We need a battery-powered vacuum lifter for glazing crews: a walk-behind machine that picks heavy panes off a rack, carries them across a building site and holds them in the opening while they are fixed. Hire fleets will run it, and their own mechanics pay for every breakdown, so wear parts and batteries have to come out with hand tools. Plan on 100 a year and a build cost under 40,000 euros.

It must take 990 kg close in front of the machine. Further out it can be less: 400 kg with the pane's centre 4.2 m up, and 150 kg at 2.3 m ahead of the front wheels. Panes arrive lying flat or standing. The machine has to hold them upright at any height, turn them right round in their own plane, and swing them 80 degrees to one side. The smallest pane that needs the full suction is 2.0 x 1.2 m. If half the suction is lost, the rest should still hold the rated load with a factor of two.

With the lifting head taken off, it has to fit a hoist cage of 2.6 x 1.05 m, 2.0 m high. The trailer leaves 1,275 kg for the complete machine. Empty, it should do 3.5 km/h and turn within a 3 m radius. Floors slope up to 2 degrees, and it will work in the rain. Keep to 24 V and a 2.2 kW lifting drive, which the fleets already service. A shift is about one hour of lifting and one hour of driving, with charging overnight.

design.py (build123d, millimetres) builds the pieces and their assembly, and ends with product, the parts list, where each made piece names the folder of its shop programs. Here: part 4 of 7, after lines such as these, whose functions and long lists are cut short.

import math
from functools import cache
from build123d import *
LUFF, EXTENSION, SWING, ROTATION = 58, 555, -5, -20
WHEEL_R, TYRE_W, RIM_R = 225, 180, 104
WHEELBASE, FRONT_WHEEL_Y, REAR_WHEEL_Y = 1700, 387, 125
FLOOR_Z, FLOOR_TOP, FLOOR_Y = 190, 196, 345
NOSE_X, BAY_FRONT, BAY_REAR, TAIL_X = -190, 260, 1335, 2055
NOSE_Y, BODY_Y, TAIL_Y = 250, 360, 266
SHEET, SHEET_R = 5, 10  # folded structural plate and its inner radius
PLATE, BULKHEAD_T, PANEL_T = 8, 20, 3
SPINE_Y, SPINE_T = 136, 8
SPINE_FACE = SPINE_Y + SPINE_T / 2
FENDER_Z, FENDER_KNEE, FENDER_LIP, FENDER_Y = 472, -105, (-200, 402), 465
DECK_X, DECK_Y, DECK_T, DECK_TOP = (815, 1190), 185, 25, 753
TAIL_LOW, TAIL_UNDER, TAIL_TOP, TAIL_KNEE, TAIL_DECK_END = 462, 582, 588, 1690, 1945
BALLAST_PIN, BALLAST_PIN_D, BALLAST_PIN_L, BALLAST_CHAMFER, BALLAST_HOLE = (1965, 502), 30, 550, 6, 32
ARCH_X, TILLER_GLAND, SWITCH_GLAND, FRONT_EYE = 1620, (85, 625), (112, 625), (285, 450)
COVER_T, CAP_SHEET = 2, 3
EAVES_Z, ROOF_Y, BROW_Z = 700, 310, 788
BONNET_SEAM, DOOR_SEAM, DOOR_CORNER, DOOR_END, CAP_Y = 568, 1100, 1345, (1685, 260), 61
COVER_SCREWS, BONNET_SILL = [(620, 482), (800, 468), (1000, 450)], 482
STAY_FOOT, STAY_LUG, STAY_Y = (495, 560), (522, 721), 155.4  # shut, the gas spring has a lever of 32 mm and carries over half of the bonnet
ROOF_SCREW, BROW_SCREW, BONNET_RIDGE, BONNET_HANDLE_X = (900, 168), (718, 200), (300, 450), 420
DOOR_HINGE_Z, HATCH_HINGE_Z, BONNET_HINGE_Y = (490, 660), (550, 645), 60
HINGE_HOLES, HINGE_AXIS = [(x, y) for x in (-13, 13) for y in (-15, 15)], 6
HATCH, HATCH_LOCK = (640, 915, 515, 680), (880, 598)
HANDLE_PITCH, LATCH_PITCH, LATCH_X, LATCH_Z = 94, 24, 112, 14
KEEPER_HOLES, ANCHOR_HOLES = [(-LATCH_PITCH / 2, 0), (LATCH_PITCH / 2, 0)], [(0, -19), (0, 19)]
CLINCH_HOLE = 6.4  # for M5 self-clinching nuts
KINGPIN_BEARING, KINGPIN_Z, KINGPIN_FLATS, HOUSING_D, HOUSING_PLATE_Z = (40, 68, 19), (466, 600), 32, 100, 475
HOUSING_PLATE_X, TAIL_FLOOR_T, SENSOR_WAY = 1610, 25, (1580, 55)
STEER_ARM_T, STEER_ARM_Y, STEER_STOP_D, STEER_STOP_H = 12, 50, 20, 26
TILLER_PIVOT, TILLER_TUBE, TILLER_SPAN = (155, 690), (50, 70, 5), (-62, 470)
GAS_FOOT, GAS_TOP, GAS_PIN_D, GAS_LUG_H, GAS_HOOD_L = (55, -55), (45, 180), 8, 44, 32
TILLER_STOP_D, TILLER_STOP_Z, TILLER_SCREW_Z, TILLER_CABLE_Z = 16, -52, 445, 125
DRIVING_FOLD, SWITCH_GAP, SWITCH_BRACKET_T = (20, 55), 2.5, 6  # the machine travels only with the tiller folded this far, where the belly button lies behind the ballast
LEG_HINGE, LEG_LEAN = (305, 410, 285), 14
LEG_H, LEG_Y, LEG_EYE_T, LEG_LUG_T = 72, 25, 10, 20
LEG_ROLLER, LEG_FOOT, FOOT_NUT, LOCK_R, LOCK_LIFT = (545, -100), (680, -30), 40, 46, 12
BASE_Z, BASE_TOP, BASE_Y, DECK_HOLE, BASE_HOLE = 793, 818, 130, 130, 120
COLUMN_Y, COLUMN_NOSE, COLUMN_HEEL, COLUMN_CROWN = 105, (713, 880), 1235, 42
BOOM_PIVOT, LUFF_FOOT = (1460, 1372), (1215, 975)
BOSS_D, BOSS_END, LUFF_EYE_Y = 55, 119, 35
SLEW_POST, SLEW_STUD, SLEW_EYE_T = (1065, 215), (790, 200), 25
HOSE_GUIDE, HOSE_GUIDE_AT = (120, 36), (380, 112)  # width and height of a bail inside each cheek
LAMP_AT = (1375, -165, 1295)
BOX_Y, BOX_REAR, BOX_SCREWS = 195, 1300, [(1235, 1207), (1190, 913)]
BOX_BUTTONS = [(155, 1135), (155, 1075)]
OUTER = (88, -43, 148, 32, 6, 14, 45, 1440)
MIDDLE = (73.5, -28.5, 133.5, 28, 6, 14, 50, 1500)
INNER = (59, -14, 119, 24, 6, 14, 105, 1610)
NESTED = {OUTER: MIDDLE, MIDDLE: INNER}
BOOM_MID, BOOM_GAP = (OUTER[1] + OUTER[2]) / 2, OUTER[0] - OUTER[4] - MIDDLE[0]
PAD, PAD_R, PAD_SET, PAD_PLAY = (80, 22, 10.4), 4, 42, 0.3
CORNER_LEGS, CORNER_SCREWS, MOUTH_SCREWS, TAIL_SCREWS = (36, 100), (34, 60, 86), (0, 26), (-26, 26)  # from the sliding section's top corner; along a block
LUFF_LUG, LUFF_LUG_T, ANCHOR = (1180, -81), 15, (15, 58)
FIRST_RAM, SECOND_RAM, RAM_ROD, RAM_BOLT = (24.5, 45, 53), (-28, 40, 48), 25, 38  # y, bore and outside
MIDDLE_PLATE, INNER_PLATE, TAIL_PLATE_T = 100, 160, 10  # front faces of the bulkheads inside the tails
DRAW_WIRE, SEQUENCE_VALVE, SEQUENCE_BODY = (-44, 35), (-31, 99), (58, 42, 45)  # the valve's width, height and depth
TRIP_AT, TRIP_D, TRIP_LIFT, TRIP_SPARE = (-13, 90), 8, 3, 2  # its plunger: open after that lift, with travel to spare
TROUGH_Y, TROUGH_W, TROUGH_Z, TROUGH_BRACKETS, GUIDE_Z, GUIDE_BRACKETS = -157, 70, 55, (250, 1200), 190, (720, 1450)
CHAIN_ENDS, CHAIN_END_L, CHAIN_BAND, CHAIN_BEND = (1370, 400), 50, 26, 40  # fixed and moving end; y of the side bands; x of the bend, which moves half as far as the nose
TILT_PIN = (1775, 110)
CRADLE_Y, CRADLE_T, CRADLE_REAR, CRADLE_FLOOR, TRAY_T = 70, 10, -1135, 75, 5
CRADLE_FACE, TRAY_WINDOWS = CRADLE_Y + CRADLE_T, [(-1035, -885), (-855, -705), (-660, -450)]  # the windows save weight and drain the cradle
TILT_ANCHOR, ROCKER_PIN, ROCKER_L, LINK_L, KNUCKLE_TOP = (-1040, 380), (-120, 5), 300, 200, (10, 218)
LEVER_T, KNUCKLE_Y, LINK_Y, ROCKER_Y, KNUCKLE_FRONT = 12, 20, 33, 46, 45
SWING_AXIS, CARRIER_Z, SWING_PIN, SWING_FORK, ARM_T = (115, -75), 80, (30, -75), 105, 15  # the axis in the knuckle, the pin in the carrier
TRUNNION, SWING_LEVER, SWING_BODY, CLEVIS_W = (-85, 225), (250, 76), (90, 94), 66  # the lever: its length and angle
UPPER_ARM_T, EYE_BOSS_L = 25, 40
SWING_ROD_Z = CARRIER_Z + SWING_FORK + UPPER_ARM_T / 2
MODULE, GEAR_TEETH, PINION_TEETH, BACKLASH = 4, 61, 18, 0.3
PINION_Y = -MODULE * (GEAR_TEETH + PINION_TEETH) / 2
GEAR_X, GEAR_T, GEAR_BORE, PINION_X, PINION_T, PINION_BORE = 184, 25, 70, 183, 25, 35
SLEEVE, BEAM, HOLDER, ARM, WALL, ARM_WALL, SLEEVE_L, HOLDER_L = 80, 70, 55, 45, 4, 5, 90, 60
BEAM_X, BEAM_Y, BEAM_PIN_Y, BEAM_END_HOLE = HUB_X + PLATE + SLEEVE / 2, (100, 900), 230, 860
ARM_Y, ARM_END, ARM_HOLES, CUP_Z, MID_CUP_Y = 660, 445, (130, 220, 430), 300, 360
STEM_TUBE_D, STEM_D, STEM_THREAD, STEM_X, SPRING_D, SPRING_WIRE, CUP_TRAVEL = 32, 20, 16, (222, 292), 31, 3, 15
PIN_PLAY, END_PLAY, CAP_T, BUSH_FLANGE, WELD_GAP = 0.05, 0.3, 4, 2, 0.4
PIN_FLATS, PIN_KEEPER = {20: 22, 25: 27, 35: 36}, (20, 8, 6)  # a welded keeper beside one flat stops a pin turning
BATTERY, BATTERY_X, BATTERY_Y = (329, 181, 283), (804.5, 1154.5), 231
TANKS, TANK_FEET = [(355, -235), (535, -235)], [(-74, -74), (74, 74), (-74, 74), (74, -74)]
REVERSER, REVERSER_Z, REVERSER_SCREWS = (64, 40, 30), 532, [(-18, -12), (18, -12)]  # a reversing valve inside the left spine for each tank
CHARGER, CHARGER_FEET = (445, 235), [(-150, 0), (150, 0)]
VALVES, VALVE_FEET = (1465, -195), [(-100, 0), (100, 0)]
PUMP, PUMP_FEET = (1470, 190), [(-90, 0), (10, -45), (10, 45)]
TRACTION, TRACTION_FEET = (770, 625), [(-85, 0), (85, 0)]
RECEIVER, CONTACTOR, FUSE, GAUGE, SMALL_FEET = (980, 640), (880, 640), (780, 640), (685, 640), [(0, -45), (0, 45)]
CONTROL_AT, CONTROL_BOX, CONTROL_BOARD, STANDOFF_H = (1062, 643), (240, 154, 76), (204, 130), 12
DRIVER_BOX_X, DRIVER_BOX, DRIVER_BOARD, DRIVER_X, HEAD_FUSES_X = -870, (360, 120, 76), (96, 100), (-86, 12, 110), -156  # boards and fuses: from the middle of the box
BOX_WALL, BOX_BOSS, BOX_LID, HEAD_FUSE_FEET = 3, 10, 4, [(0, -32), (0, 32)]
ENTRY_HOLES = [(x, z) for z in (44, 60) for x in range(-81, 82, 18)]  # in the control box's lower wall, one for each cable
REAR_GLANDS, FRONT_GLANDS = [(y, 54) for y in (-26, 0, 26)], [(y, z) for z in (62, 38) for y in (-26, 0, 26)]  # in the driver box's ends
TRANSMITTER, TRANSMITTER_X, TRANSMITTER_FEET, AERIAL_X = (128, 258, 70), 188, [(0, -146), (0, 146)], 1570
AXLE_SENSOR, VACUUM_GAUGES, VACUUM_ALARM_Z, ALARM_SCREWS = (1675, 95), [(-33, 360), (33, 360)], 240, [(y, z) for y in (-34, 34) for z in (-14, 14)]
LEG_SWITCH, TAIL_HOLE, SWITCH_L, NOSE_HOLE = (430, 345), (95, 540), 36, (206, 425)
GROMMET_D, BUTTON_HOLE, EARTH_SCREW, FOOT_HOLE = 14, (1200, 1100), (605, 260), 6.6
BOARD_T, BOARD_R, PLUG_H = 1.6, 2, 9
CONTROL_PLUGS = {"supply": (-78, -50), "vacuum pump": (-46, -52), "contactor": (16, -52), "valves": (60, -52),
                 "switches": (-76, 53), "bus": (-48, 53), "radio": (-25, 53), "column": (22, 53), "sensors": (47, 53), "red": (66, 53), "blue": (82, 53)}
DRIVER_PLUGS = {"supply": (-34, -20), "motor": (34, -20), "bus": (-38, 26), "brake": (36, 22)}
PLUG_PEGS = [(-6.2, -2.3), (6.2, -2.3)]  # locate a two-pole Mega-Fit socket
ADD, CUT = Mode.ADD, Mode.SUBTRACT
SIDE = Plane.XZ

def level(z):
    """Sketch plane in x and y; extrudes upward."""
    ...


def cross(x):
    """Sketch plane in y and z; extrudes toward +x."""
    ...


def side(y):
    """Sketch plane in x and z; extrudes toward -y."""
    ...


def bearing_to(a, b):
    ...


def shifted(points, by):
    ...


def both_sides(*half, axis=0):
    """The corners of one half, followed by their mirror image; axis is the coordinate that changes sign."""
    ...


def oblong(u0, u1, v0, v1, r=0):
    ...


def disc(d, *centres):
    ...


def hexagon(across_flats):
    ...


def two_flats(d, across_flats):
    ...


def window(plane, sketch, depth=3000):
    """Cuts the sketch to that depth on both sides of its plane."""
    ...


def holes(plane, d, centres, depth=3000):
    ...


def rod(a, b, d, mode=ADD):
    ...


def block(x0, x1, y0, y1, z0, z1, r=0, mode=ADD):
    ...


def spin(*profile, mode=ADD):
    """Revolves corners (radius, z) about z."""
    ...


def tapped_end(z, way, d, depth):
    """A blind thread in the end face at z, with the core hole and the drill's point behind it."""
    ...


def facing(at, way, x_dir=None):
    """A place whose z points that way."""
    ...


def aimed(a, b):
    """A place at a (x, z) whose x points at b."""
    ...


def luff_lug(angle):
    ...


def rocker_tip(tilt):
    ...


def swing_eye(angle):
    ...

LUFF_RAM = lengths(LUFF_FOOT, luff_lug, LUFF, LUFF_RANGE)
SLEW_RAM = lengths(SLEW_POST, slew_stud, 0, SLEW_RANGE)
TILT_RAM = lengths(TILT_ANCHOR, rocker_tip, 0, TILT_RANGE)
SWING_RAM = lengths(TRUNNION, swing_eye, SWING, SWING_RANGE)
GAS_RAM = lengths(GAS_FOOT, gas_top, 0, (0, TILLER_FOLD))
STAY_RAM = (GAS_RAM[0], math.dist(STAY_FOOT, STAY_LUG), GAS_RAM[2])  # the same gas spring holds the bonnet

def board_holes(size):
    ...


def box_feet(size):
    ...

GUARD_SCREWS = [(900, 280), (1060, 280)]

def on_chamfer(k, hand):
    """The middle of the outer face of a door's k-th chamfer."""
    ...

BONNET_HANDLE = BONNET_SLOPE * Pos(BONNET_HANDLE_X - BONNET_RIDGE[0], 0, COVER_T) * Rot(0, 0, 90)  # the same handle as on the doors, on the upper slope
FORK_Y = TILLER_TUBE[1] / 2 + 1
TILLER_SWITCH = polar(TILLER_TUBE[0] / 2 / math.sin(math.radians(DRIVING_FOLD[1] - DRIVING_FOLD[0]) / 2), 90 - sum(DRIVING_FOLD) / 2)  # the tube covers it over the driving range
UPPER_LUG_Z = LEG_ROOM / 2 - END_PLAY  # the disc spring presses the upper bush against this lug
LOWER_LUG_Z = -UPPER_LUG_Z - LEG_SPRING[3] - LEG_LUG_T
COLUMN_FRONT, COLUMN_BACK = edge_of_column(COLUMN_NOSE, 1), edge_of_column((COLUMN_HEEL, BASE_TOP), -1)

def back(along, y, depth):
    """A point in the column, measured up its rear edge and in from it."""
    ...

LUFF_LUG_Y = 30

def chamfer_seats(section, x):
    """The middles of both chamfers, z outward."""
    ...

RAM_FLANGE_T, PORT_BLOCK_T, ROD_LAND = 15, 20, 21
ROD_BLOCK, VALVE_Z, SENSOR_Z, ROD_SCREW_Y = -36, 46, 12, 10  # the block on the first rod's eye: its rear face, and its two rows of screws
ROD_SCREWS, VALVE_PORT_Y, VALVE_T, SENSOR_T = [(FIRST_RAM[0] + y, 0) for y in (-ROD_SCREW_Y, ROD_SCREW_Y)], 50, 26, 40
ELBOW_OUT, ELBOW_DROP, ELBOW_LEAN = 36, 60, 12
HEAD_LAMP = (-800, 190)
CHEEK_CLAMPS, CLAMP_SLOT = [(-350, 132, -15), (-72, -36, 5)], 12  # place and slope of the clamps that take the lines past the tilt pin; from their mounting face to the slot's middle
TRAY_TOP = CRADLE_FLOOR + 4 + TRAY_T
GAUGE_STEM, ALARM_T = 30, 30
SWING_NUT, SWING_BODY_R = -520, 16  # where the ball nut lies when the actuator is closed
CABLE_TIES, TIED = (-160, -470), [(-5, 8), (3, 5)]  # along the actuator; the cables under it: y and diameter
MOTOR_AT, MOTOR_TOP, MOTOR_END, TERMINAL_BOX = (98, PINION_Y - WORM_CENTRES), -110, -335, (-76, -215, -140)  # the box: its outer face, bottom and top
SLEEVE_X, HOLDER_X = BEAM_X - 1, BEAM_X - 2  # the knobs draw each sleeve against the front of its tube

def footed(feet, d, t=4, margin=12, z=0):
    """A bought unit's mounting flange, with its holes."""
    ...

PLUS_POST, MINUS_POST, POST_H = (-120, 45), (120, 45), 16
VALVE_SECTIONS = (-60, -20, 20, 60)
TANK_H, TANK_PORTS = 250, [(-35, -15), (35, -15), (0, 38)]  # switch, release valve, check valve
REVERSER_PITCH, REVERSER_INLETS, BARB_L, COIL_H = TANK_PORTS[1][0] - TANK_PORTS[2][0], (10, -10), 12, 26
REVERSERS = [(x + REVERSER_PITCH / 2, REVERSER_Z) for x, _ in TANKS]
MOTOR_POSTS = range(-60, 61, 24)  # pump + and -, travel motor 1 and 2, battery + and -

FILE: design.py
def lid_screws(size):
    return [(u * (size[0] / 2 - 8), v * (size[1] / 2 - 8)) for u in (-1, 1) for v in (-1, 1)]


def enclosure(size, bosses):
    """A die-cast box with a post in each corner for its lid, and tapped bosses on its floor."""
    x, y, height = size[0] / 2, size[1] / 2, size[2]
    footed(box_feet(size), FOOT_HOLE, 6, 9)
    block(-x, x, -y, y, 0, height, 6)
    block(BOX_WALL - x, x - BOX_WALL, 15 - y, y - 15, BOX_WALL, height, mode=CUT)
    block(15 - x, x - 15, BOX_WALL - y, y - BOX_WALL, BOX_WALL, height, mode=CUT)
    extrude(disc(10, *bosses), BOX_BOSS)
    holes(level(BOX_BOSS), 4, bosses, 8)
    holes(level(height), 5, lid_screws(size), 12)


def enclosure_lid(size):
    with BuildPart() as p:
        block(-size[0] / 2, size[0] / 2, -size[1] / 2, size[1] / 2, size[2], size[2] + BOX_LID, 6)
        holes(Plane.XY, 5.5, lid_screws(size))
    return p.part


ENTRY_WINDOW, ENTRY_LIP = oblong(-92, 92, 34, 70, 6), 2


def make_control_box():
    with BuildPart() as p:
        enclosure(CONTROL_BOX, board_holes(CONTROL_BOARD))
        window(side(CONTROL_BOX[1] / 2), ENTRY_WINDOW, 2 * BOX_WALL)
    return p.part


def make_entry_plate():
    with BuildPart() as p:  # its rubber closes on each cable
        extrude(side(CONTROL_BOX[1] / 2) * ENTRY_WINDOW, BOX_WALL)
        for y in (CONTROL_BOX[1] / 2 + ENTRY_LIP, CONTROL_BOX[1] / 2 - BOX_WALL):
            extrude(side(y) * offset(ENTRY_WINDOW, ENTRY_LIP), ENTRY_LIP)
        holes(SIDE, 8.2, ENTRY_HOLES)
    return p.part


def make_control_lid():
    return enclosure_lid(CONTROL_BOX)


DRIVER_HOLES = [at for x in DRIVER_X for at in shifted(board_holes(DRIVER_BOARD), (x, 0))]


def make_driver_box():
    with BuildPart() as p:
        enclosure(DRIVER_BOX, DRIVER_HOLES + shifted(HEAD_FUSE_FEET, (HEAD_FUSES_X, 0)))
        for hand, glands in ((-1, REAR_GLANDS), (1, FRONT_GLANDS)):
            holes(cross(hand * DRIVER_BOX[0] / 2), 16, glands, 2 * BOX_WALL)
    return p.part


def make_driver_lid():
    return enclosure_lid(DRIVER_BOX)


def make_head_fuses():
    with BuildPart() as p:
        footed(HEAD_FUSE_FEET, 4.5, 4, 6)
        block(-16, 16, -25, 25, 0, 22, 3)
    return p.part


def board(size, pegs):
    with BuildPart() as p:
        block(-size[0] / 2, size[0] / 2, -size[1] / 2, size[1] / 2, 0, BOARD_T, BOARD_R)
        holes(Plane.XY, 4.3, board_holes(size))
        holes(Plane.XY, 3, pegs)
    return p.part


def make_control_board():
    return board(CONTROL_BOARD, shifted(PLUG_PEGS, CONTROL_PLUGS["supply"]))


def make_driver_board():
    return board(DRIVER_BOARD, shifted(PLUG_PEGS, DRIVER_PLUGS["motor"]) + shifted(PLUG_PEGS, DRIVER_PLUGS["supply"]))


def make_standoff():
    with BuildPart() as p:
        extrude(hexagon(7), STANDOFF_H)
        rod((0, 0, -6), (0, 0, 0), 4)
        holes(level(STANDOFF_H), 4, [(0, 0)], 8)
    return p.part


# ---------------------------------------------------------------- pins, screws and nuts
CAP_SCREW = {20: (8, 20), 25: (8, 20), 35: (12, 25)}


def pin(d, grip):
    """Its head lies on z = 0 and has two flats; a cap is screwed to its other end."""
    r = (d - PIN_PLAY) / 2
    with BuildPart() as p:
        spin((0, -grip), (r - 1, -grip), (r, 1 - grip), (r, 0), (d / 2 + 5, 0), (d / 2 + 5, 4), (d / 2 + 4, 5), (0, 5))
        extrude(two_flats(2 * d, PIN_FLATS[d]), grip, both=True, mode=Mode.INTERSECT)
        tapped_end(-grip, 1, *CAP_SCREW[d])
    return p.part


def make_pin_keeper():
    length, width, height = PIN_KEEPER
    with BuildPart() as p:
        block(-length / 2, length / 2, -width / 2, width / 2, 0, height)
    return p.part


def make_main_pin():
    return pin(35, 2 * BOSS_END)


def make_luff_pin():
    return pin(35, 2 * (LUFF_LUG_Y + LUFF_LUG_T))


def make_anchor_pin():
    return pin(35, 2 * (OUTER[0] + 10))


def make_cradle_pin():
    return pin(25, 2 * CRADLE_FACE)


def make_swing_pin():
    return pin(35, 2 * SWING_FORK + ARM_T + UPPER_ARM_T)


def make_clevis_pin():
    return pin(35, CLEVIS_W)


def make_leg_pin():
    return pin(25, UPPER_LUG_Z + LEG_LUG_T - LOWER_LUG_Z)


def make_rocker_pin():
    return pin(25, 2 * ROCKER_Y + LEVER_T)


def make_link_pin():
    return pin(25, 2 * LINK_Y + LEVER_T)


def make_tiller_pin():
    return pin(20, 2 * (FORK_Y + PLATE))


def make_roller_pin():
    return pin(20, 2 * (LEG_Y + SHEET))


def make_beam_pin():
    return pin(20, SLEEVE + END_PLAY)


def pin_cap(d, hole):
    with BuildPart() as p:
        extrude(disc(d), CAP_T)
        holes(Plane.XY, hole, [(0, 0)])
    return p.part


def make_small_cap():
    return pin_cap(35, 9)


def make_large_cap():
    return pin_cap(46, 13)


HEX = {8: (13, 5.3, 6.8, 9.2), 10: (16, 6.4, 8.4, 11.4), 12: (18, 7.5, 10.8, 14.4), 20: (30, 12.5, 18, 24)}  # across flats; heights of head, nut and lock nut
SOCKET = {4: (7, 3), 5: (8.5, 4), 6: (10, 5), 8: (13, 6), 10: (16, 8), 12: (18, 10)}  # head and key of ISO 4762
BUTTON = {4: (7.6, 2.2, 2.5), 5: (9.5, 2.75, 3), 6: (10.5, 3.3, 4), 8: (14, 4.4, 5)}  # head, its height and key of ISO 7380


@cache
def standard(name):
    """A standard screw, nut, washer or rod by its name, such as ISO4762 M8x20."""
    kind, size = name.split()
    d, length = (int(v) for v in (size[1:] + "x0").split("x")[:2])
    shank = [(0, -length), (d / 2 - 0.5, -length), (d / 2, 0.5 - length)]
    with BuildPart() as p:
        if kind == "ISO4762":
            spin(*shank, (d / 2, 0), (SOCKET[d][0] / 2, 0), (SOCKET[d][0] / 2, d), (0, d))
            window(level(d), hexagon(SOCKET[d][1]), 0.55 * d)
        elif kind == "ISO7380":
            head, high, key = BUTTON[d]
            spin(*shank, (d / 2, 0), (head / 2, 0), (head / 2, 0.15 * high), (0.43 * head, 0.55 * high), (0.65 * key, high), (0, high))
            window(level(high), hexagon(key), 0.6 * high)
        elif kind == "ISO10642":
            spin(*shank, (d / 2, -0.62 * d), (1.12 * d, 0), (0, 0))
            window(Plane.XY, hexagon(BUTTON[d][2]), 0.44 * d)
        elif kind == "ISO4017":
            spin(*shank, (d / 2, 0), (0, 0))
            extrude(hexagon(HEX[d][0]), HEX[d][1])
        elif kind == "ISO7040":
            extrude(hexagon(HEX[d][0]), HEX[d][2])
            extrude(disc(0.92 * HEX[d][0]), HEX[d][3])
            holes(Plane.XY, d, [(0, 0)])
        elif kind == "ISO4035":
            extrude(hexagon(HEX[d][0]), d / 2)
            holes(Plane.XY, d, [(0, 0)])
        elif kind == "INSERT":
            spin((d / 2, -length), (d / 2 + 0.5, -length), (d / 2 + 0.5, 0), (d / 2, 0))
        elif kind == "CLINCH":
            spin((d / 2, -0.9), (CLINCH_HOLE / 2, -0.9), (CLINCH_HOLE / 2, 0), (4.35, 0), (4.35, 2), (d / 2, 2))
        elif kind == "ISO7089":
            spin((10.5, 0), (18.5, 0), (18.5, 3), (10.5, 3))
        else:
            spin(*shank, (d / 2, 0), (0, 0))
    return p.part


# ---------------------------------------------------------------- where each link stands
UP, DOWN, FORE, AFT, RIGHT, LEFT = (0, 0, 1), (0, 0, -1), (-1, 0, 0), (1, 0, 0), (0, 1, 0), (0, -1, 0)
PLUS_X, MINUS_X, PLUS_Y, MINUS_Y = AFT, FORE, RIGHT, LEFT  # in the links of boom and head, where x runs forward
FLIP, HANDS = Rot(180, 0, 0), (-1, 1)
SLEW_EYE_Z = BASE_TOP + 3 + SLEW_EYE_T / 2

LINK = {"chassis": Location(), "steering": Pos(WHEELBASE, 0, 0), "column": Location()}
for hand, word in zip(HANDS, ("left", "right")):
    LINK[f"{word} wheel"] = Pos(0, hand * FRONT_WHEEL_Y, WHEEL_R) * Rot(-90 * hand, 0, 0)
    LINK[f"rear {word} wheel"] = Pos(WHEELBASE, hand * REAR_WHEEL_Y, WHEEL_R) * Rot(-90 * hand, 0, 0)
    LINK[f"{word} leg"] = Pos(LEG_HINGE[0], hand * LEG_HINGE[1], LEG_HINGE[2]) * Rot(-hand * LEG_LEAN, 0, 0)
    LINK[f"{word} lock"] = LINK[f"{word} leg"] * Pos(LOCK_R, 0, UPPER_LUG_Z + LEG_LUG_T)
    LINK[f"{word} roller"] = LINK[f"{word} leg"] * Pos(LEG_ROLLER[0], 0, LEG_ROLLER[1]) * Rot(-90, 0, 0)
    LINK[f"{word} door"] = Location()
    LINK[f"{word} latch"] = on_chamfer(2, hand).location * Pos(LATCH_X, 0, LATCH_Z)
LINK["bonnet"], LINK["stay barrel"] = Location(), Pos(0, STAY_Y, 0) * aimed(STAY_LUG, STAY_FOOT)
LINK["hatch"], LINK["hatch lock"] = Location(), facing((HATCH_LOCK[0], BODY_Y + COVER_T, HATCH_LOCK[1]), RIGHT, AFT)
LINK["tiller"] = LINK["steering"] * Pos(TILLER_PIVOT[0], 0, TILLER_PIVOT[1])
LINK["gas barrel"] = LINK["tiller"] * aimed(GAS_TOP, GAS_FOOT)
LINK["slew barrel"] = Pos(*SLEW_POST, SLEW_EYE_Z) * Rot(0, 0, bearing_to(SLEW_POST, SLEW_STUD))
LINK["boom"] = Pos(BOOM_PIVOT[0], 0, BOOM_PIVOT[1]) * Rot(0, 0, 180) * Rot(0, -LUFF, 0)
LINK["luff barrel"] = aimed(LUFF_FOOT, luff_lug(LUFF)) * FLIP
LINK["middle"] = LINK["inner"] = LINK["boom"] * Pos(EXTENSION, 0, 0)
LINK["trip"] = LINK["middle"] * Pos(INNER_PLATE - TAIL_PLATE_T - RAM_FLANGE_T, *TRIP_AT)
CRADLE = Pos(TILT_PIN[0], 0, TILT_PIN[1])
LINK["knuckle"] = HEAD = LINK["inner"] * CRADLE
LINK["tilt barrel"] = HEAD * aimed(TILT_ANCHOR, rocker_tip(0))
LINK["rocker"] = HEAD * aimed(ROCKER_PIN, rocker_tip(0))
LINK["link"] = HEAD * aimed(rocker_tip(0), KNUCKLE_TOP)
LINK["carrier"] = HEAD * Pos(*SWING_AXIS, CARRIER_Z) * Rot(0, 0, SWING) * Pos(*SWING_PIN).inverse()
LINK["swing barrel"] = HEAD * Pos(*TRUNNION, SWING_ROD_Z) * Rot(0, 0, bearing_to(TRUNNION, swing_eye(SWING)))
LINK["frame"] = LINK["carrier"] * Rot(ROTATION, 0, 0)
LINK["pinion"] = LINK["carrier"] * cross(PINION_X).location * Pos(PINION_Y, 0) * Rot(0, 0, -ROTATION * GEAR_TEETH / PINION_TEETH)
RAMS = {"gas": GAS_RAM, "stay": STAY_RAM, "slew": SLEW_RAM, "luff": LUFF_RAM, "tilt": TILT_RAM, "swing": SWING_RAM}
for word, ram in RAMS.items():
    LINK[f"{word} rod"] = LINK[f"{word} barrel"] * Pos(ram[1], 0, 0)

FRONT_WHEELS, LEGS, LOCKS, ROLLERS, DOORS, LATCHES = ([f"left {thing}", f"right {thing}"] for thing in ("wheel", "leg", "lock", "roller", "door", "latch"))
REAR_WHEELS = [f"rear {wheel}" for wheel in FRONT_WHEELS]
WHEELS = FRONT_WHEELS + REAR_WHEELS
COPIES, SHAPES, STANDARD, CAPS = {}, {}, {}, []


def on(bodies, name, piece, *places):
    """Copies of a piece on one link, or on each of several, at these places in the link."""
    bodies = [bodies] if isinstance(bodies, str) else bodies
    new = [(body, place) for body in bodies for place in places or [Location()]]
    SHAPES[name] = piece
    COPIES.setdefault(name, []).extend(new)
    return [LINK[body] * place * piece for body, place in new]


def screws(bodies, name, size, *places):
    STANDARD[name] = size
    return on(bodies, name, standard(size), *places)


def spots(plane, points):
    """Places on a plane, z along its normal."""
    return [(plane.location if isinstance(plane, Plane) else plane) * Pos(*at) for at in points]


def pair(y, place=Location()):
    return [place * Pos(0, hand * y, 0) for hand in HANDS]


def on_wall(hand, y, points):
    """Places at points (x, z) on a wall at hand * y, z outward."""
    return [facing((x, hand * y, z), (0, hand, 0), AFT) for x, z in points]


def pins(body, name, piece, d, *places):
    """Pins, each with a cap at its far end."""
    for place in places:
        count = len(COPIES.get(name, [])) + 1
        CAPS.append((f"{name}-{count}", d, body, place * Pos(0, 0, piece.bounding_box().min.Z) * FLIP))
        yield from on(body, name, piece, place)


def caps(name, piece, large):
    return [copy for _, d, body, place in CAPS if (d > 25) == large for copy in on(body, name, piece, place)]


def cap_screws(name, size, large):
    return [copy for _, d, body, place in CAPS if (d > 25) == large for copy in screws(body, name, size, place * Pos(0, 0, CAP_T))]


def pin_keepers(name, piece, pin_names):
    """One beside the head of each of these pins."""
    sizes = {label.partition("-")[0]: d for label, d, _, _ in CAPS}
    return [copy for pin_name in pin_names.split(", ") for body, at in COPIES[pin_name] for copy in on(body, name, piece, at * Pos(0, (PIN_FLATS[sizes[pin_name]] + PIN_KEEPER[1] + WELD_GAP) / 2, 0))]


def bush_ends(room, place=Location()):
    return [place * turn * Pos(0, 0, room / 2 - BUSH_FLANGE - END_PLAY) for turn in (Location(), FLIP)]


def corner_seats(section, x):
    return [Pos(x, hand * section[0], section[2]) * Rot(0, 0, 90 - 90 * hand) * cross(0).location for hand in HANDS]


def corner_screws(seats, out):
    return [seat * facing((out, -down, 0), PLUS_X) for seat in seats for down in CORNER_SCREWS]


def block_screws(seats, along, out):
    return [seat * Pos(u, 0, out) for seat in seats for u in along]


def mouth_screws(body, out):
    """At all pads of a link's mouth, that far outside its wall."""
    return block_screws(MOUTH_BLOCKS[body], MOUTH_SCREWS, out) + corner_screws(MOUTH_CORNERS[body], BOOM_GAP + BOOM_WALL + out)


def nipple(d, place):
    return place * facing((d / 2, 0, 0), PLUS_X)


ALONG_Y = Rot(-90, 0, 0)
BOOM_WALL, MOUTHS, TAILS = OUTER[4], {"boom": OUTER, "middle": MIDDLE}, {"middle": MIDDLE, "inner": INNER}
MOUTH_BLOCKS, TAIL_BLOCKS = {body: chamfer_seats(s, s[7] - PAD_SET) for body, s in MOUTHS.items()}, {body: chamfer_seats(s, s[6] + PAD_SET) for body, s in TAILS.items()}
MOUTH_CORNERS, TAIL_CORNERS = {body: corner_seats(NESTED[s], s[7] - PAD_SET) for body, s in MOUTHS.items()}, {body: corner_seats(s, s[6] + PAD_SET) for body, s in TAILS.items()}
LEG_HUBS, PIVOT_HUB, TILT_HUB = [Rot(0, 0, 140 * hand) for hand in HANDS], Rot(0, 180, 0) * ALONG_Y, Rot(0, 90, 0) * ALONG_Y  # turned so that the nipples can be reached
SWING_HUB = Pos(*SWING_AXIS, CARRIER_Z) * Rot(0, 0, 200)
RAM_SEATS = [Pos(x - TAIL_PLATE_T, ram[0], ANCHOR[1]) for x, ram in ((MIDDLE_PLATE, FIRST_RAM), (INNER_PLATE, SECOND_RAM))]
VALVE_SEAT, SENSOR_SEAT = (Pos(ANCHOR[0] + ROD_BLOCK, 0, ANCHOR[1] + z) for z in (VALVE_Z, SENSOR_Z))
ELBOWS = [VALVE_SEAT * facing((-VALVE_T, hand * VALVE_PORT_Y, 0), MINUS_X, DOWN) * Rot(0, 0, hand * ELBOW_LEAN) for hand in HANDS]
HOSE_GUIDES = [COLUMN_BACK * facing((HOSE_GUIDE_AT[0], hand * COLUMN_Y, HOSE_GUIDE_AT[1]), (0, -hand, 0), UP) for hand in HANDS]
SEQUENCE_SEAT, WIRE_END = Pos(MIDDLE_PLATE - TAIL_PLATE_T - RAM_FLANGE_T, 0, 0), facing((INNER_PLATE - TAIL_PLATE_T - RAM_FLANGE_T, *DRAW_WIRE), MINUS_X)
CHAIN_SEATS = {"boom": Pos(CHAIN_ENDS[0], TROUGH_Y, TROUGH_Z + COVER_T), "inner": Pos(CHAIN_ENDS[1], TROUGH_Y, GUIDE_Z - COVER_T) * FLIP}
COVER_Y, COVER_Z = BODY_Y + COVER_T, DECK_TOP + COVER_T
HINGES = [*on_wall(-1, COVER_Y, [(DOOR_SEAM, z) for z in DOOR_HINGE_Z]), *on_wall(1, COVER_Y, [(DOOR_SEAM, z) for z in DOOR_HINGE_Z] + [(HATCH[0], z) for z in HATCH_HINGE_Z]),
          *pair(BONNET_HINGE_Y, Pos(BONNET_SEAM, 0, BROW_Z + COVER_T) * Rot(0, 0, 180))]
HINGED = [DOORS[0]] * 2 + [DOORS[1]] * 2 + ["hatch"] * 2 + ["bonnet"] * 2
HINGE_COVERS = [(f"{word} cover", f"{word} door") for word in ("Left", "Left", "Right", "Right")] + [("Right cover", "Hatch")] * 2 + [("Brow", "Bonnet")] * 2
ROOF_NUTS = both_sides(BROW_SCREW, axis=1) + GUARD_SCREWS
HANDLES, KEEPERS = ([on_chamfer(k, hand).location for hand in HANDS] for k in (1, 2))
HANDLES, HANDLED = [*HANDLES, BONNET_HANDLE], [*DOORS, "bonnet"]
FRONT_EYES = [facing((FRONT_EYE[0], hand * BODY_Y, FRONT_EYE[1]), (0, hand, 0), DOWN) for hand in HANDS]
ANCHORS = [at * Pos(LATCH_X, 0, 0) for at in KEEPERS]
CLINCHED = [*[(covers[x > 0], body if x > 0 else "chassis", at * Pos(x, y, -COVER_T) * FLIP) for covers, body, at in zip(HINGE_COVERS, HINGED, HINGES) for x, y in HINGE_HOLES],
            *[("Right cover" if y > 0 else "Left cover", "chassis", Pos(x, y, DECK_TOP) * FLIP) for x, y in ROOF_NUTS],
            *[(f"{word} panel", "chassis", at * FLIP) for hand, word in zip(HANDS, ("Left", "Right")) for at in on_wall(hand, BODY_Y - PANEL_T, COVER_SCREWS)],
            *[("Spine cap", "chassis", at * FLIP) for seat in ANCHORS for at in spots(seat * Pos(0, 0, -COVER_T), ANCHOR_HOLES)]]
BUTTONS = spots(cross(BOX_REAR + COVER_T), BOX_BUTTONS)
LOCK_SEAT = LINK["hatch lock"]
LEFT_UNITS, RIGHT_UNITS = on_wall(-1, SPINE_FACE, [TRACTION, RECEIVER]), on_wall(1, SPINE_FACE, [CONTACTOR, FUSE, GAUGE, CONTROL_AT])
TANK_SEATS, CHARGER_SEAT = spots(level(FLOOR_TOP), TANKS), Pos(*CHARGER, FLOOR_TOP)
REVERSER_Y = SPINE_T - SPINE_FACE
REVERSER_SEATS = [Pos(x, REVERSER_Y, z) for x, z in REVERSERS]
VALVES_SEAT, PUMP_SEAT = Pos(*VALVES, TAIL_TOP), Pos(*PUMP, TAIL_TOP)
BATTERY_SEATS = [Pos(x, hand * BATTERY_Y, FLOOR_TOP) for x in BATTERY_X[::-1] for hand in HANDS]  # all four with the plus post forward
CLAMP_Z = FLOOR_TOP + BATTERY[2]
CONTROL_SEAT, DRIVER_SEAT = RIGHT_UNITS[3], CRADLE * Pos(DRIVER_BOX_X, 0, TRAY_TOP)
BOXES = [("chassis", CONTROL_SEAT, CONTROL_BOX), ("inner", DRIVER_SEAT, DRIVER_BOX)]
CONTROL_POSTS, DRIVER_POSTS = spots(CONTROL_SEAT * Pos(0, 0, BOX_BOSS), board_holes(CONTROL_BOARD)), spots(DRIVER_SEAT * Pos(0, 0, BOX_BOSS), DRIVER_HOLES)
HEAD_FUSE_SEAT = DRIVER_SEAT * Pos(HEAD_FUSES_X, 0, BOX_BOSS)
BOX_GLANDS = [DRIVER_SEAT * facing((hand * DRIVER_BOX[0] / 2, *at), (hand, 0, 0)) for hand, glands in ((-1, REAR_GLANDS), (1, FRONT_GLANDS)) for at in glands]
BACK_X = CRADLE_REAR + 10
ALARM_SEAT, AERIAL_SEAT = CRADLE * cross(BACK_X + SHEET).location * Pos(0, VACUUM_ALARM_Z), Pos(AERIAL_X, 0, DECK_TOP + CAP_SHEET)
TRANSMITTER_SEAT, AXLE_SENSOR_SEAT = Pos(TRANSMITTER_X, 0, FENDER_Z + SHEET), facing((*AXLE_SENSOR, HOUSING_PLATE_Z), DOWN, RIGHT)
HEAD_LAMPS = [CRADLE * on_wall(hand, CRADLE_FACE, [HEAD_LAMP])[0] for hand in HANDS]
CLAMP_SEATS = {hand: [facing((x, hand * CRADLE_FACE, z), (0, -hand, 0), PLUS_X) * Rot(0, 0, hand * slope) for x, z, slope in CHEEK_CLAMPS[:1 + (hand > 0)]] for hand in HANDS}  # on the right the motor swings by the tilt pin
BALLAST_SEAT = on_wall(-1, TAIL_Y, [BALLAST_PIN])[0]
TILLER = Pos(TILLER_PIVOT[0], 0, TILLER_PIVOT[1])
TILLER_SWITCH_SEAT, BRACKET_INSIDE, BRACKET_OUTSIDE = (TILLER * on_wall(1, y, [TILLER_SWITCH])[0] for y in (TILLER_TUBE[1] / 2 + SWITCH_GAP, FORK_Y + PLATE, FORK_Y + PLATE + SWITCH_BRACKET_T))
FOOT_SEAT = Pos(LEG_FOOT[0] - 12, 0, LEG_FOOT[1]) * Rot(0, -LEG_LEAN, 0)
REAR_AXLES = [Pos(0, hand * REAR_WHEEL_Y, WHEEL_R) * Rot(-90 * hand, 0, 0) for hand in HANDS]
KINGPIN_SEATS = [Pos(0, 0, KINGPIN_Z[0]), Pos(0, 0, KINGPIN_Z[1]) * FLIP]
FRAME_ENDS = [Rot(180 * k, 0, 0) for k in (0, 1)]
HOLDERS = [end * Pos(0, ARM_Y, hand * CUP_Z) * Rot(90, 0, 0) for end in FRAME_ENDS for hand in HANDS]
MID_SLEEVES = [Pos(0, -hand * MID_CUP_Y, 0) for hand in HANDS]
ARM_SLEEVES = [end * Pos(0, ARM_Y, 0) for end in FRAME_ENDS]
ARM_SEATS, BEAM_STOPS = [at * Pos(SLEEVE_X, 0, 0) * turn for at in ARM_SLEEVES for turn in (FLIP, Location())], [end * Pos(BEAM_X, BEAM_END_HOLE, 0) for end in FRAME_ENDS]
CUPS = [h * Pos(0, 0, -(HOLDER + STEM_TUBE_D) / 2) for h in HOLDERS] + [s * Pos(0, 0, -(SLEEVE + STEM_TUBE_D) / 2) * FLIP for s in MID_SLEEVES]
STEMS = [cup * cross(STEM_X[0]).location for cup in CUPS]
KNOB_SEATS = [[at * facing((x, 0, 0), MINUS_X) for at in seats] for x, seats in ((HOLDER_X - HOLDER / 2, HOLDERS), (SLEEVE_X - SLEEVE / 2, ARM_SLEEVES + MID_SLEEVES))]
STAY_ENDS = [("chassis", STAY_FOOT), ("bonnet", STAY_LUG)]  # each bolt is jammed by its nut, which leaves the eye free
LAMP_SEAT = Pos(*LAMP_AT)
LEG_SWITCHES = [facing((BAY_FRONT, hand * LEG_SWITCH[0], LEG_SWITCH[1]), FORE) for hand in HANDS]
FLOATS = [f"cup {k}" for k in range(1, len(CUPS) + 1)]
LINK.update({body: LINK["frame"] * at for body, at in zip(FLOATS, CUPS)})
CAPS += [("kingpin", 35, "steering", Pos(0, 0, KINGPIN_Z[1] + STEER_ARM_T)),
         ("slew post", 25, "chassis", Pos(*SLEW_POST, SLEW_EYE_Z + SLEW_EYE_T / 2 + END_PLAY)),
         ("slew stud", 25, "column", Pos(*SLEW_STUD, SLEW_EYE_Z + SLEW_EYE_T / 2 + END_PLAY))]


# ---------------------------------------------------------------- cables and hoses
CABLE, LIVE, RED, BLUE = "black rubber", "#b3202c rubber", "#d8262c plastic", "#2458c8 plastic"
FRAMES = {**{body: (body, place) for body, place in LINK.items()}, "cradle": ("inner", HEAD), "driver box": ("inner", LINK["inner"] * DRIVER_SEAT)}
PLUG_Z = BOX_BOSS + STANDOFF_H + BOARD_T + PLUG_H


def lead(d, finish, *route, bend=0):
    """A cable through the corners of its route, rounded to that radius, a corner's own fourth number, or 4 d. It starts on the chassis; a link's name in the route changes to that link."""
    corners, radii, (body, place) = [], [], FRAMES["chassis"]
    for item in route:
        if isinstance(item, str):
            body, place = FRAMES[item]
        else:
            corners.append((body, (place * Pos(*item[:3])).position))
            radii.append(item[3] if len(item) > 3 else bend or 4 * d)
    runs = [b - a for (_, a), (_, b) in zip(corners, corners[1:])]
    wanted = [0, *(r * math.tan(math.radians(a.get_angle(b)) / 2) for r, a, b in zip(radii[1:], runs, runs[1:])), 0]
    shares = [1, *(min(1, run.length / (a + b or 1)) for run, a, b in zip(runs, wanted, wanted[1:])), 1]
    through = []
    for k, run in enumerate(runs):
        way = run.normalized()
        for end, sign in ((k, 1), (k + 1, -1)):
            at = corners[end][1] + way * (sign * wanted[end] * min(shares[end:end + 2]))
            if not through or math.dist(at, through[-1][1]) > 3:
                through.append([corners[end][0], [round(v, 1) for v in at], [round(v, 3) for v in way]])
    return {"d": d, "finish": finish, "through": through}

def from_control(plug, hole, z, shift=0):
    """From a plug of the control board, out through that hole of the entry plate, and down to z."""
    (u, v), (x, height) = CONTROL_PLUGS[plug], ENTRY_HOLES[hole]
    corners = [(u + shift, v, PLUG_Z), (u + shift, v, height), (x, CONTROL_BOX[1] / 2 - 10, height), (x, CONTROL_AT[1] - z, height)]
    return [tuple((CONTROL_SEAT * Pos(*at)).position) for at in corners]


def into_tunnel(plug, hole, y, z, shift=0):
    """From the control box through the right spine's window."""
    route = from_control(plug, hole, z, shift)
    return [*route, (route[-1][0], y, z)]


def driver_plug(board, name, z, shift=0):
    x, y = DRIVER_PLUGS[name]
    return [(DRIVER_X[board] + x, y + shift, PLUG_Z), (DRIVER_X[board] + x, y + shift, z)]


def through_gland(hand, k):
    """Out of the driver box through a gland of its rear or front end."""
    at = (REAR_GLANDS if hand < 0 else FRONT_GLANDS)[k]
    return [(hand * (DRIVER_BOX[0] / 2 + out), *at) for out in (-22, 50)]


def riser(y, z, oil=False):
    """Up through the spine's cap, and with a bow for the slew into the column's back: cables in the front row, oil hoses in the rear one."""
    x, along, depth, fanned = (1322, 185, 36, 1.7 * (y + 15)) if oil else (1278, 135, 58, y)
    return [(x, y, z), (x, y, 800), "column", back(along - 45, fanned, -50), back(along + 45, fanned, depth)]


SLEEVE_D = 22


def luff_loop(off=0):
    """The way of the sleeve from the column's fork to the trough; off: a line's place in it."""
    r, y = 3 * SLEEVE_D + 3, TROUGH_Y + 6 + off
    return [(*back(470, 15 - off, -60), r), (1475 - off, 105, 1070, r), (1598, -y, 1217, r), "boom", (40, y, 24)]


def under_boom(y, lane):
    """Out of the column's top, and in a sleeve with a loop for the luff under the trough."""
    off = (lane - 6) / 2
    return [back(500, -off, 58), *luff_loop(off), (130, TROUGH_Y + lane, 38)]


def energy_chain(lane):
    """From the trough's front end back to the bend, and forward in the guide."""
    y, low, high, bend_x = TROUGH_Y + lane, TROUGH_Z + 13, GUIDE_Z - 13, CHAIN_BEND + EXTENSION / 2
    fixed, moving = (x - CHAIN_END_L / 2 for x in CHAIN_ENDS)
    return ["boom", (fixed, y, low), (bend_x, y, low), (bend_x, y, high), "inner", (moving, y, high)]


def along_boom(lane, y, z):
    """Under the trough to its front end, through the energy chain, and in at the cradle's back."""
    chain, turn_x = energy_chain(lane), OUTER[7] + 10
    return [(turn_x - 170, TROUGH_Y + lane, 38), (turn_x - 90, TROUGH_Y + lane, 2), (turn_x, TROUGH_Y + lane, 2), (turn_x, TROUGH_Y + lane, TROUGH_Z + 13), *chain[2:-1],
            (470, TROUGH_Y + lane, GUIDE_Z - 13), (525 - lane, TROUGH_Y + lane + 8, 235), "cradle", (CRADLE_REAR - 45 - lane, y, z)]


def in_clamp(hand, k, up, before=40, after=40):
    """Through the k-th clamp on that cheek of the cradle, that far above its middle."""
    return [tuple((CLAMP_SEATS[hand][k] * Pos(along, hand * up, -CLAMP_SLOT)).position) for along in (-before, after)]


def past_tilt_pin(up, after):
    """Along the left cheek, clear of the boom's collars and under the swing bracket, to the clamp beside the tilt pin."""
    return [*in_clamp(1, 0, up, 45, 72 + up), (-250 + up, CRADLE_FACE + CLAMP_SLOT, -30 + up), *in_clamp(1, 1, up, 60, after)]


def power_cables():
    """On each side a link joins the front block's minus to the rear block's plus. The two strings lie in parallel: plus to plus in front, minus to minus behind."""
    top = CLAMP_Z + POST_H
    (plus, link_front), (link_rear, minus) = ([x + post[0] for post in (PLUS_POST, MINUS_POST)] for x in BATTERY_X)
    left, right = (hand * BATTERY_Y + PLUS_POST[1] for hand in HANDS)
    pump_1, pump_2, travel_1, travel_2, feed, ground = (TRACTION[0] + x for x in MOTOR_POSTS)
    stud_y, stud_z, window_z = -SPINE_FACE - 60, TRACTION[1] - 35, 530

    def from_stud(x, lane):
        return [(x, stud_y, stud_z), (x, stud_y, window_z), (x, lane, window_z)]

    return [
        *[lead(12, CABLE, (link_front, y, top), (link_front, y, 545), (link_rear, y, 545), (link_rear, y, top)) for y in (left, right)],
        lead(12, LIVE, (plus, right, top), (plus, right, 534), (plus, left, 534), (plus, left, top)),
        lead(12, CABLE, (minus, right, top - 5), (1195, right, top - 5), (1195, left, top - 5), (minus, left, top - 5)),
        lead(12, LIVE, (plus, right, top - 5), (FUSE[0], right, top - 5), (FUSE[0], 183, 560), (FUSE[0], 183, FUSE[1] - 22)),
        lead(12, LIVE, (FUSE[0], 189, FUSE[1] + 22), (FUSE[0], 275, FUSE[1] + 22), (CONTACTOR[0] - 16, 275, CONTACTOR[1]), (CONTACTOR[0] - 16, 229, CONTACTOR[1])),
        lead(12, LIVE, (CONTACTOR[0] + 16, 222, CONTACTOR[1]), (CONTACTOR[0] + 16, 222, 525), (CONTACTOR[0] + 16, stud_y, 525), (feed, stud_y, 525), (feed, stud_y, stud_z)),
        lead(12, CABLE, (minus, left, top), (minus, left, stud_z), (1150, stud_y, stud_z), (ground, stud_y, stud_z)),
        lead(12, LIVE, *from_stud(pump_1, -50), (650, -50, 470), (420, -50, 470), (360, 0, 450), (360, 0, 383)),
        lead(12, CABLE, *from_stud(pump_2, -72), (pump_2, -72, 445), (400, -72, 445), (320, 0, 430), (320, 0, 383)),
        *[lead(10, CABLE, *from_stud(x, lane), (x, lane, 440), (330, lane, 430), (225, end, 410), (185, end, 410)) for x, lane, end in ((travel_1, 50, 30), (travel_2, 68, 55))],
        lead(8, CABLE, (minus, right, top), (minus, 305, 575), (760, 305, 575), (760, 290, 622), (760, SPINE_FACE + 35, 622)),
        lead(4, "#c8c81e plastic", (580, 190, EARTH_SCREW[1]), (EARTH_SCREW[0], 190, EARTH_SCREW[1]), (EARTH_SCREW[0], SPINE_FACE + 6, EARTH_SCREW[1])),
        lead(8, CABLE, (580, CHARGER[1], 280), (618, CHARGER[1], 280), (618, CHARGER[1], 565), (755, 160, 565), (755, 160, 605)),
        lead(6, LIVE, (CONTACTOR[0] + 16, 222, CONTACTOR[1]), (CONTACTOR[0] + 16, 222, 688), (838, 222, 688), (838, 160, 655), (815, 160, 655)),
        lead(8, CABLE, *from_control("supply", 10, 535), (830, 200, 535), (768, 160, 535), (768, 160, 605)),
        lead(10, CABLE, (803, 162, 605), (803, 162, 503), (945, 162, 503), (945, 9, 503), *riser(9, 503), *under_boom(9, -5), *along_boom(-5, REAR_GLANDS[0][0], TRAY_TOP + REAR_GLANDS[0][1]),
             "driver box", (HEAD_FUSES_X, *REAR_GLANDS[0]), (HEAD_FUSES_X, -18, BOX_BOSS + 22)),
        *[lead(8, CABLE, "driver box", (HEAD_FUSES_X + 8, 9 * k - 4, BOX_BOSS + 22), (HEAD_FUSES_X + 8, 9 * k - 4, 60), *driver_plug(k, "supply", 60)[::-1]) for k in range(3)],
    ]


def signal_cables():
    x, y, z = LAMP_AT
    switch_z = FLOOR_TOP + TANK_H + 70
    switches, coils = ([tank[0] + port[0] for tank in TANKS] for port in TANK_PORTS[:2])
    port_y, coil_y = TANKS[0][1] + TANK_PORTS[0][1], REVERSER_Y + REVERSER[2] + COIL_H
    sensor_x = ANCHOR[0] + ROD_BLOCK - SENSOR_T
    leg_ends = [(at * Pos(0, 0, SWITCH_L)).position for at in LEG_SWITCHES]
    return [
        lead(6, CABLE, (698, -170, 640), (370, -170, 640), (340, -30, 560), (290, -30, 432), (195, -30, 432), (160, 200, 440), (160, 200, 385)),
        *[lead(3, colour, (745, 160, z), (713, 160, z)) for colour, z in ((LIVE, 650), (CABLE, 630))],
        lead(5, CABLE, *from_control("contactor", 15, 524), (904, 200, 524), (904, 200, 608)),
        lead(5, CABLE, *into_tunnel("contactor", 14, -170, 543, -4), (880, -170, 543), (880, -170, 660), (842, -170, 660)),
        lead(6, CABLE, *from_control("vacuum pump", 12, 545), (1280, 200, 545), (1300, 240, 632), (1400, 262, 632), (1520, 262, 632), (1520, 225, 632)),
        lead(8, CABLE, *from_control("valves", 18, 535), (1270, 200, 535), (1285, 190, 689), (1372, 100, 640), (1405, -60, 625), (1405, -117, 632)),
        *[lead(5, CABLE, (VALVES[0] + a, -117, 640), (VALVES[0] + a, -95, 640), (VALVES[0] + b, -95, 624), (VALVES[0] + b, -117, 624)) for a, b in zip(VALVE_SECTIONS, VALVE_SECTIONS[1:])],
        lead(5, CABLE, *(route := into_tunnel("bus", 2, -170, 535, -3)), (*route[-1][:2], 605)),
        lead(5, CABLE, *(route := into_tunnel("radio", 4, -160, 528)), (*route[-1][:2], 640), (1035, -160, 640)),
        lead(4, CABLE, (AERIAL_X, 0, DECK_TOP - 27), (AERIAL_X, 0, 685), (1370, -90, 690), (1345, -165, 690), (1010, -165, 705), (1010, -165, 675)),
        lead(5, CABLE, (925, -170, 640), (842, -170, 640)),
        lead(6, CABLE, *into_tunnel("bus", 3, 85, 527), (1130, 85, 560), (1250, 85, 560), (1320, *TILLER_GLAND), (1730, *TILLER_GLAND), (1800, 215, 650), (1850, 235, 760),
             "tiller", (0, 170, TILLER_CABLE_Z), (0, -14, TILLER_CABLE_Z), (0, -14, TILLER_SPAN[1]), bend=40),
        lead(5, CABLE, (842, -160, 672), (905, -160, 672), (905, -160, 570), (1170, -160, 570), (1170, -160, 512), (1170, SWITCH_GLAND[0], 512), (1320, *SWITCH_GLAND), (1740, *SWITCH_GLAND), (1835, 215, 620), (1915, 225, 700),
             "steering", *[tuple((TILLER_SWITCH_SEAT * Pos(0, 0, SWITCH_L + out)).position) for out in (80, 0)], bend=40),
        lead(5, CABLE, *into_tunnel("bus", 13, 20, 515, 3), (1100, 20, 545), *riser(20, 545), back(470, 20, 58), back(535, 16, -85), "boom", (-195, 5, 25), (-130, 0, ANCHOR[1]), (sensor_x, 0, ANCHOR[1]), bend=35),
        lead(5, CABLE, "boom", (sensor_x, -62, ANCHOR[1]), (-115, -62, ANCHOR[1]), (-115, TROUGH_Y - 15, 38), *along_boom(-15, REAR_GLANDS[1][0], TRAY_TOP + REAR_GLANDS[1][1]),
             "driver box", through_gland(-1, 1)[0], *driver_plug(0, "bus", REAR_GLANDS[1][1], -3)[::-1], bend=40),
        lead(1.2, "stainless steel", "boom", (sensor_x + SENSOR_T - 6, *DRAW_WIRE), "inner", tuple((WIRE_END * Pos(0, 0, 12)).position)),
        *[lead(5, CABLE, "driver box", *driver_plug(k, "bus", 54, 3), *driver_plug(k + 1, "bus", 54, -3)[::-1]) for k in (0, 1)],
        lead(5, CABLE, *into_tunnel("switches", 0, -105, 508, -5), (650, -105, 508), (600, -102, 470), (switches[1], -102, 470), (switches[1], -180, 470), (switches[1], -180, 545), (switches[1], port_y + 10, 545), (switches[1], port_y + 10, switch_z)),
        lead(5, CABLE, *[(x, port_y - 16, z) for x, z in ((switches[1], switch_z), (switches[1], 545), (switches[0], 545), (switches[0], switch_z))]),
        *[lead(5, CABLE, *into_tunnel(plug, hole, lane, 545), (at, lane, 545), (at, coil_y, 545)) for plug, hole, lane, (at, _) in zip(("red", "blue"), (8, 9), (-42, -52), REVERSERS)],
        *[lead(5, CABLE, (at, coil_y - 10, REVERSER_Z - 16), (at, coil_y - 10, 455), (rise, coil_y - 10, 455), (rise, -165, 455), (rise, -165, 565), (coil, port_y, 565), (coil, port_y, switch_z - 2))
          for (at, _), rise, coil in zip(REVERSERS, (445, 596), coils)],
        *[lead(5, CABLE, *into_tunnel("switches", 6 + 5 * hand, 100 * hand, 492, 3 + 2 * hand), (620, 100 * hand, 492), (330, 100 * hand, 490), (290, 78 * hand, 425), (NOSE_HOLE[0], 78 * hand, NOSE_HOLE[1]),
               (NOSE_HOLE[0], 300 * hand, NOSE_HOLE[1]), (NOSE_HOLE[0], end.Y, end.Z), tuple(end)) for hand, end in zip(HANDS, leg_ends)],
        lead(5, CABLE, *into_tunnel("sensors", 7, TAIL_HOLE[0], 500, -3), (1260, TAIL_HOLE[0], 500), (1300, *TAIL_HOLE), (1500, *TAIL_HOLE), (*SENSOR_WAY, TAIL_HOLE[1]), (*SENSOR_WAY, 465),
             (1650, SENSOR_WAY[1], 465), (1650, AXLE_SENSOR[1] - 15, 465)),
        lead(5, CABLE, *into_tunnel("sensors", 17, 36, 520, 3), (1264, 36, 520), (1264, 36, 778), (1190, 180, 778), (1115, 176, SLEW_EYE_Z), "slew barrel", (112, 76, 0), (112, 42, 0)),
        lead(6, CABLE, *into_tunnel("column", 5, -22, 538, -6), *riser(-22, 538), back(250, -22, 58), (1270, 70, BUTTON_HOLE[1]), *[(BUTTON_HOLE[0], out, BUTTON_HOLE[1]) for out in (70, 155)], (1240, *BOX_BUTTONS[0]), (BOX_REAR - 28, *BOX_BUTTONS[0])),
        lead(5, CABLE, "column", (BOX_REAR - 28, 150, BOX_BUTTONS[0][1]), (1250, 150, BOX_BUTTONS[0][1] - 5), (1250, *BOX_BUTTONS[1]), (BOX_REAR - 28, *BOX_BUTTONS[1])),
        lead(5, CABLE, *into_tunnel("column", 6, -40, 530), (1150, -40, 545), *riser(-40, 545), back(270, -40, 58), (1280, -75, 1130), (1280, y, 1135), (x, y, z - 70), (x, y, z), bend=40),
        lead(5, CABLE, *into_tunnel("column", 16, -31, 522, 6), (1150, -31, 552), *riser(-31, 552), back(380, -31, 58), back(455, 0, 70), back(445, 0, 135), "luff barrel", (215, 0, 135), (215, 0, 104), bend=30),
        lead(5, CABLE, "luff barrel", (211, 0, 104), (211, 0, 124), (172, 0, 124), (172, 0, 104)),
    ]


def head_cables():
    """Each drive has a motor cable, and one for its brake and sensors. Those of the swing leave the cradle at the tilt pin, and a free loop takes them on to the ties beside the trunnion."""
    (lamp_x, lamp_z), alarm_x, alarm_low = HEAD_LAMP, BACK_X + SHEET + ALARM_T / 2, VACUUM_ALARM_Z - 25
    under, terminal_y = -SWING_BODY[1] / 2, MOTOR_AT[1] + TERMINAL_BOX[0] + 15

    def from_driver(board, plug, k):
        (y, z), wall = FRONT_GLANDS[k], DRIVER_BOX[0] / 2
        return ["driver box", *driver_plug(board, plug, 62), (wall - 10, y, z), (wall + 50, y, z), "cradle"]

    return [
        *[lead(d, CABLE, *from_driver(0, plug, k), (-590, 3 * y, 175), "tilt barrel", (400, y, -82), (300, y, -82)) for d, plug, k, y in ((8, "motor", 3, -16), (5, "brake", 5, 16))],
        *[lead(d, CABLE, *from_driver(1, plug, k), (-580, 40, 152 + up), (-490, CRADLE_FACE + CLAMP_SLOT, 160 + up), *past_tilt_pin(up, 55 - up), "knuckle", (-10 - up, 293 + up, 2 * up - 77, 70),
               "swing barrel", (CABLE_TIES[0] + 80, y, under - d / 2), (SWING_NUT - 95, y, under - d / 2), (SWING_NUT - 95, y, 20), (SWING_NUT - 30, y, 20), bend=35)
          for plug, k, up, (y, d) in zip(("motor", "brake"), (1, 4), (7, 16), TIED)],
        *[lead(d, CABLE, *from_driver(2, plug, k), (-590, -30, 146 + up), (-490, -CRADLE_FACE - CLAMP_SLOT, 158 + up), *in_clamp(-1, 0, up, 45, 70), (-240, -250, 100 + up, 60), "knuckle", (-90, -330 - up, up - 200, 90),
               "carrier", (MOTOR_AT[0] + up, terminal_y, TERMINAL_BOX[1] - 110 - up, 60), (MOTOR_AT[0] + up, terminal_y, TERMINAL_BOX[1]))
          for d, plug, k, up in ((8, "motor", 0, -6), (5, "brake", 2, 6))],
        lead(5, CABLE, "driver box", *driver_plug(2, "bus", 48, 3), (-120, 40, 48), *through_gland(-1, 2)[:1], "cradle", (alarm_x, REAR_GLANDS[2][0], TRAY_TOP + REAR_GLANDS[2][1]), (alarm_x, REAR_GLANDS[2][0], alarm_low)),
        *[lead(4, CABLE, "cradle", (alarm_x, y, alarm_low + 50), (alarm_x, y, z - 5.5)) for y, z in VACUUM_GAUGES],
        *[lead(5, CABLE, "cradle", (alarm_x, 38 * hand, alarm_low), (alarm_x, 38 * hand, lamp_z), (lamp_x - 60, 48 * hand, lamp_z), (lamp_x, 48 * hand, lamp_z), (lamp_x, hand * CRADLE_FACE, lamp_z)) for hand in HANDS],
    ]
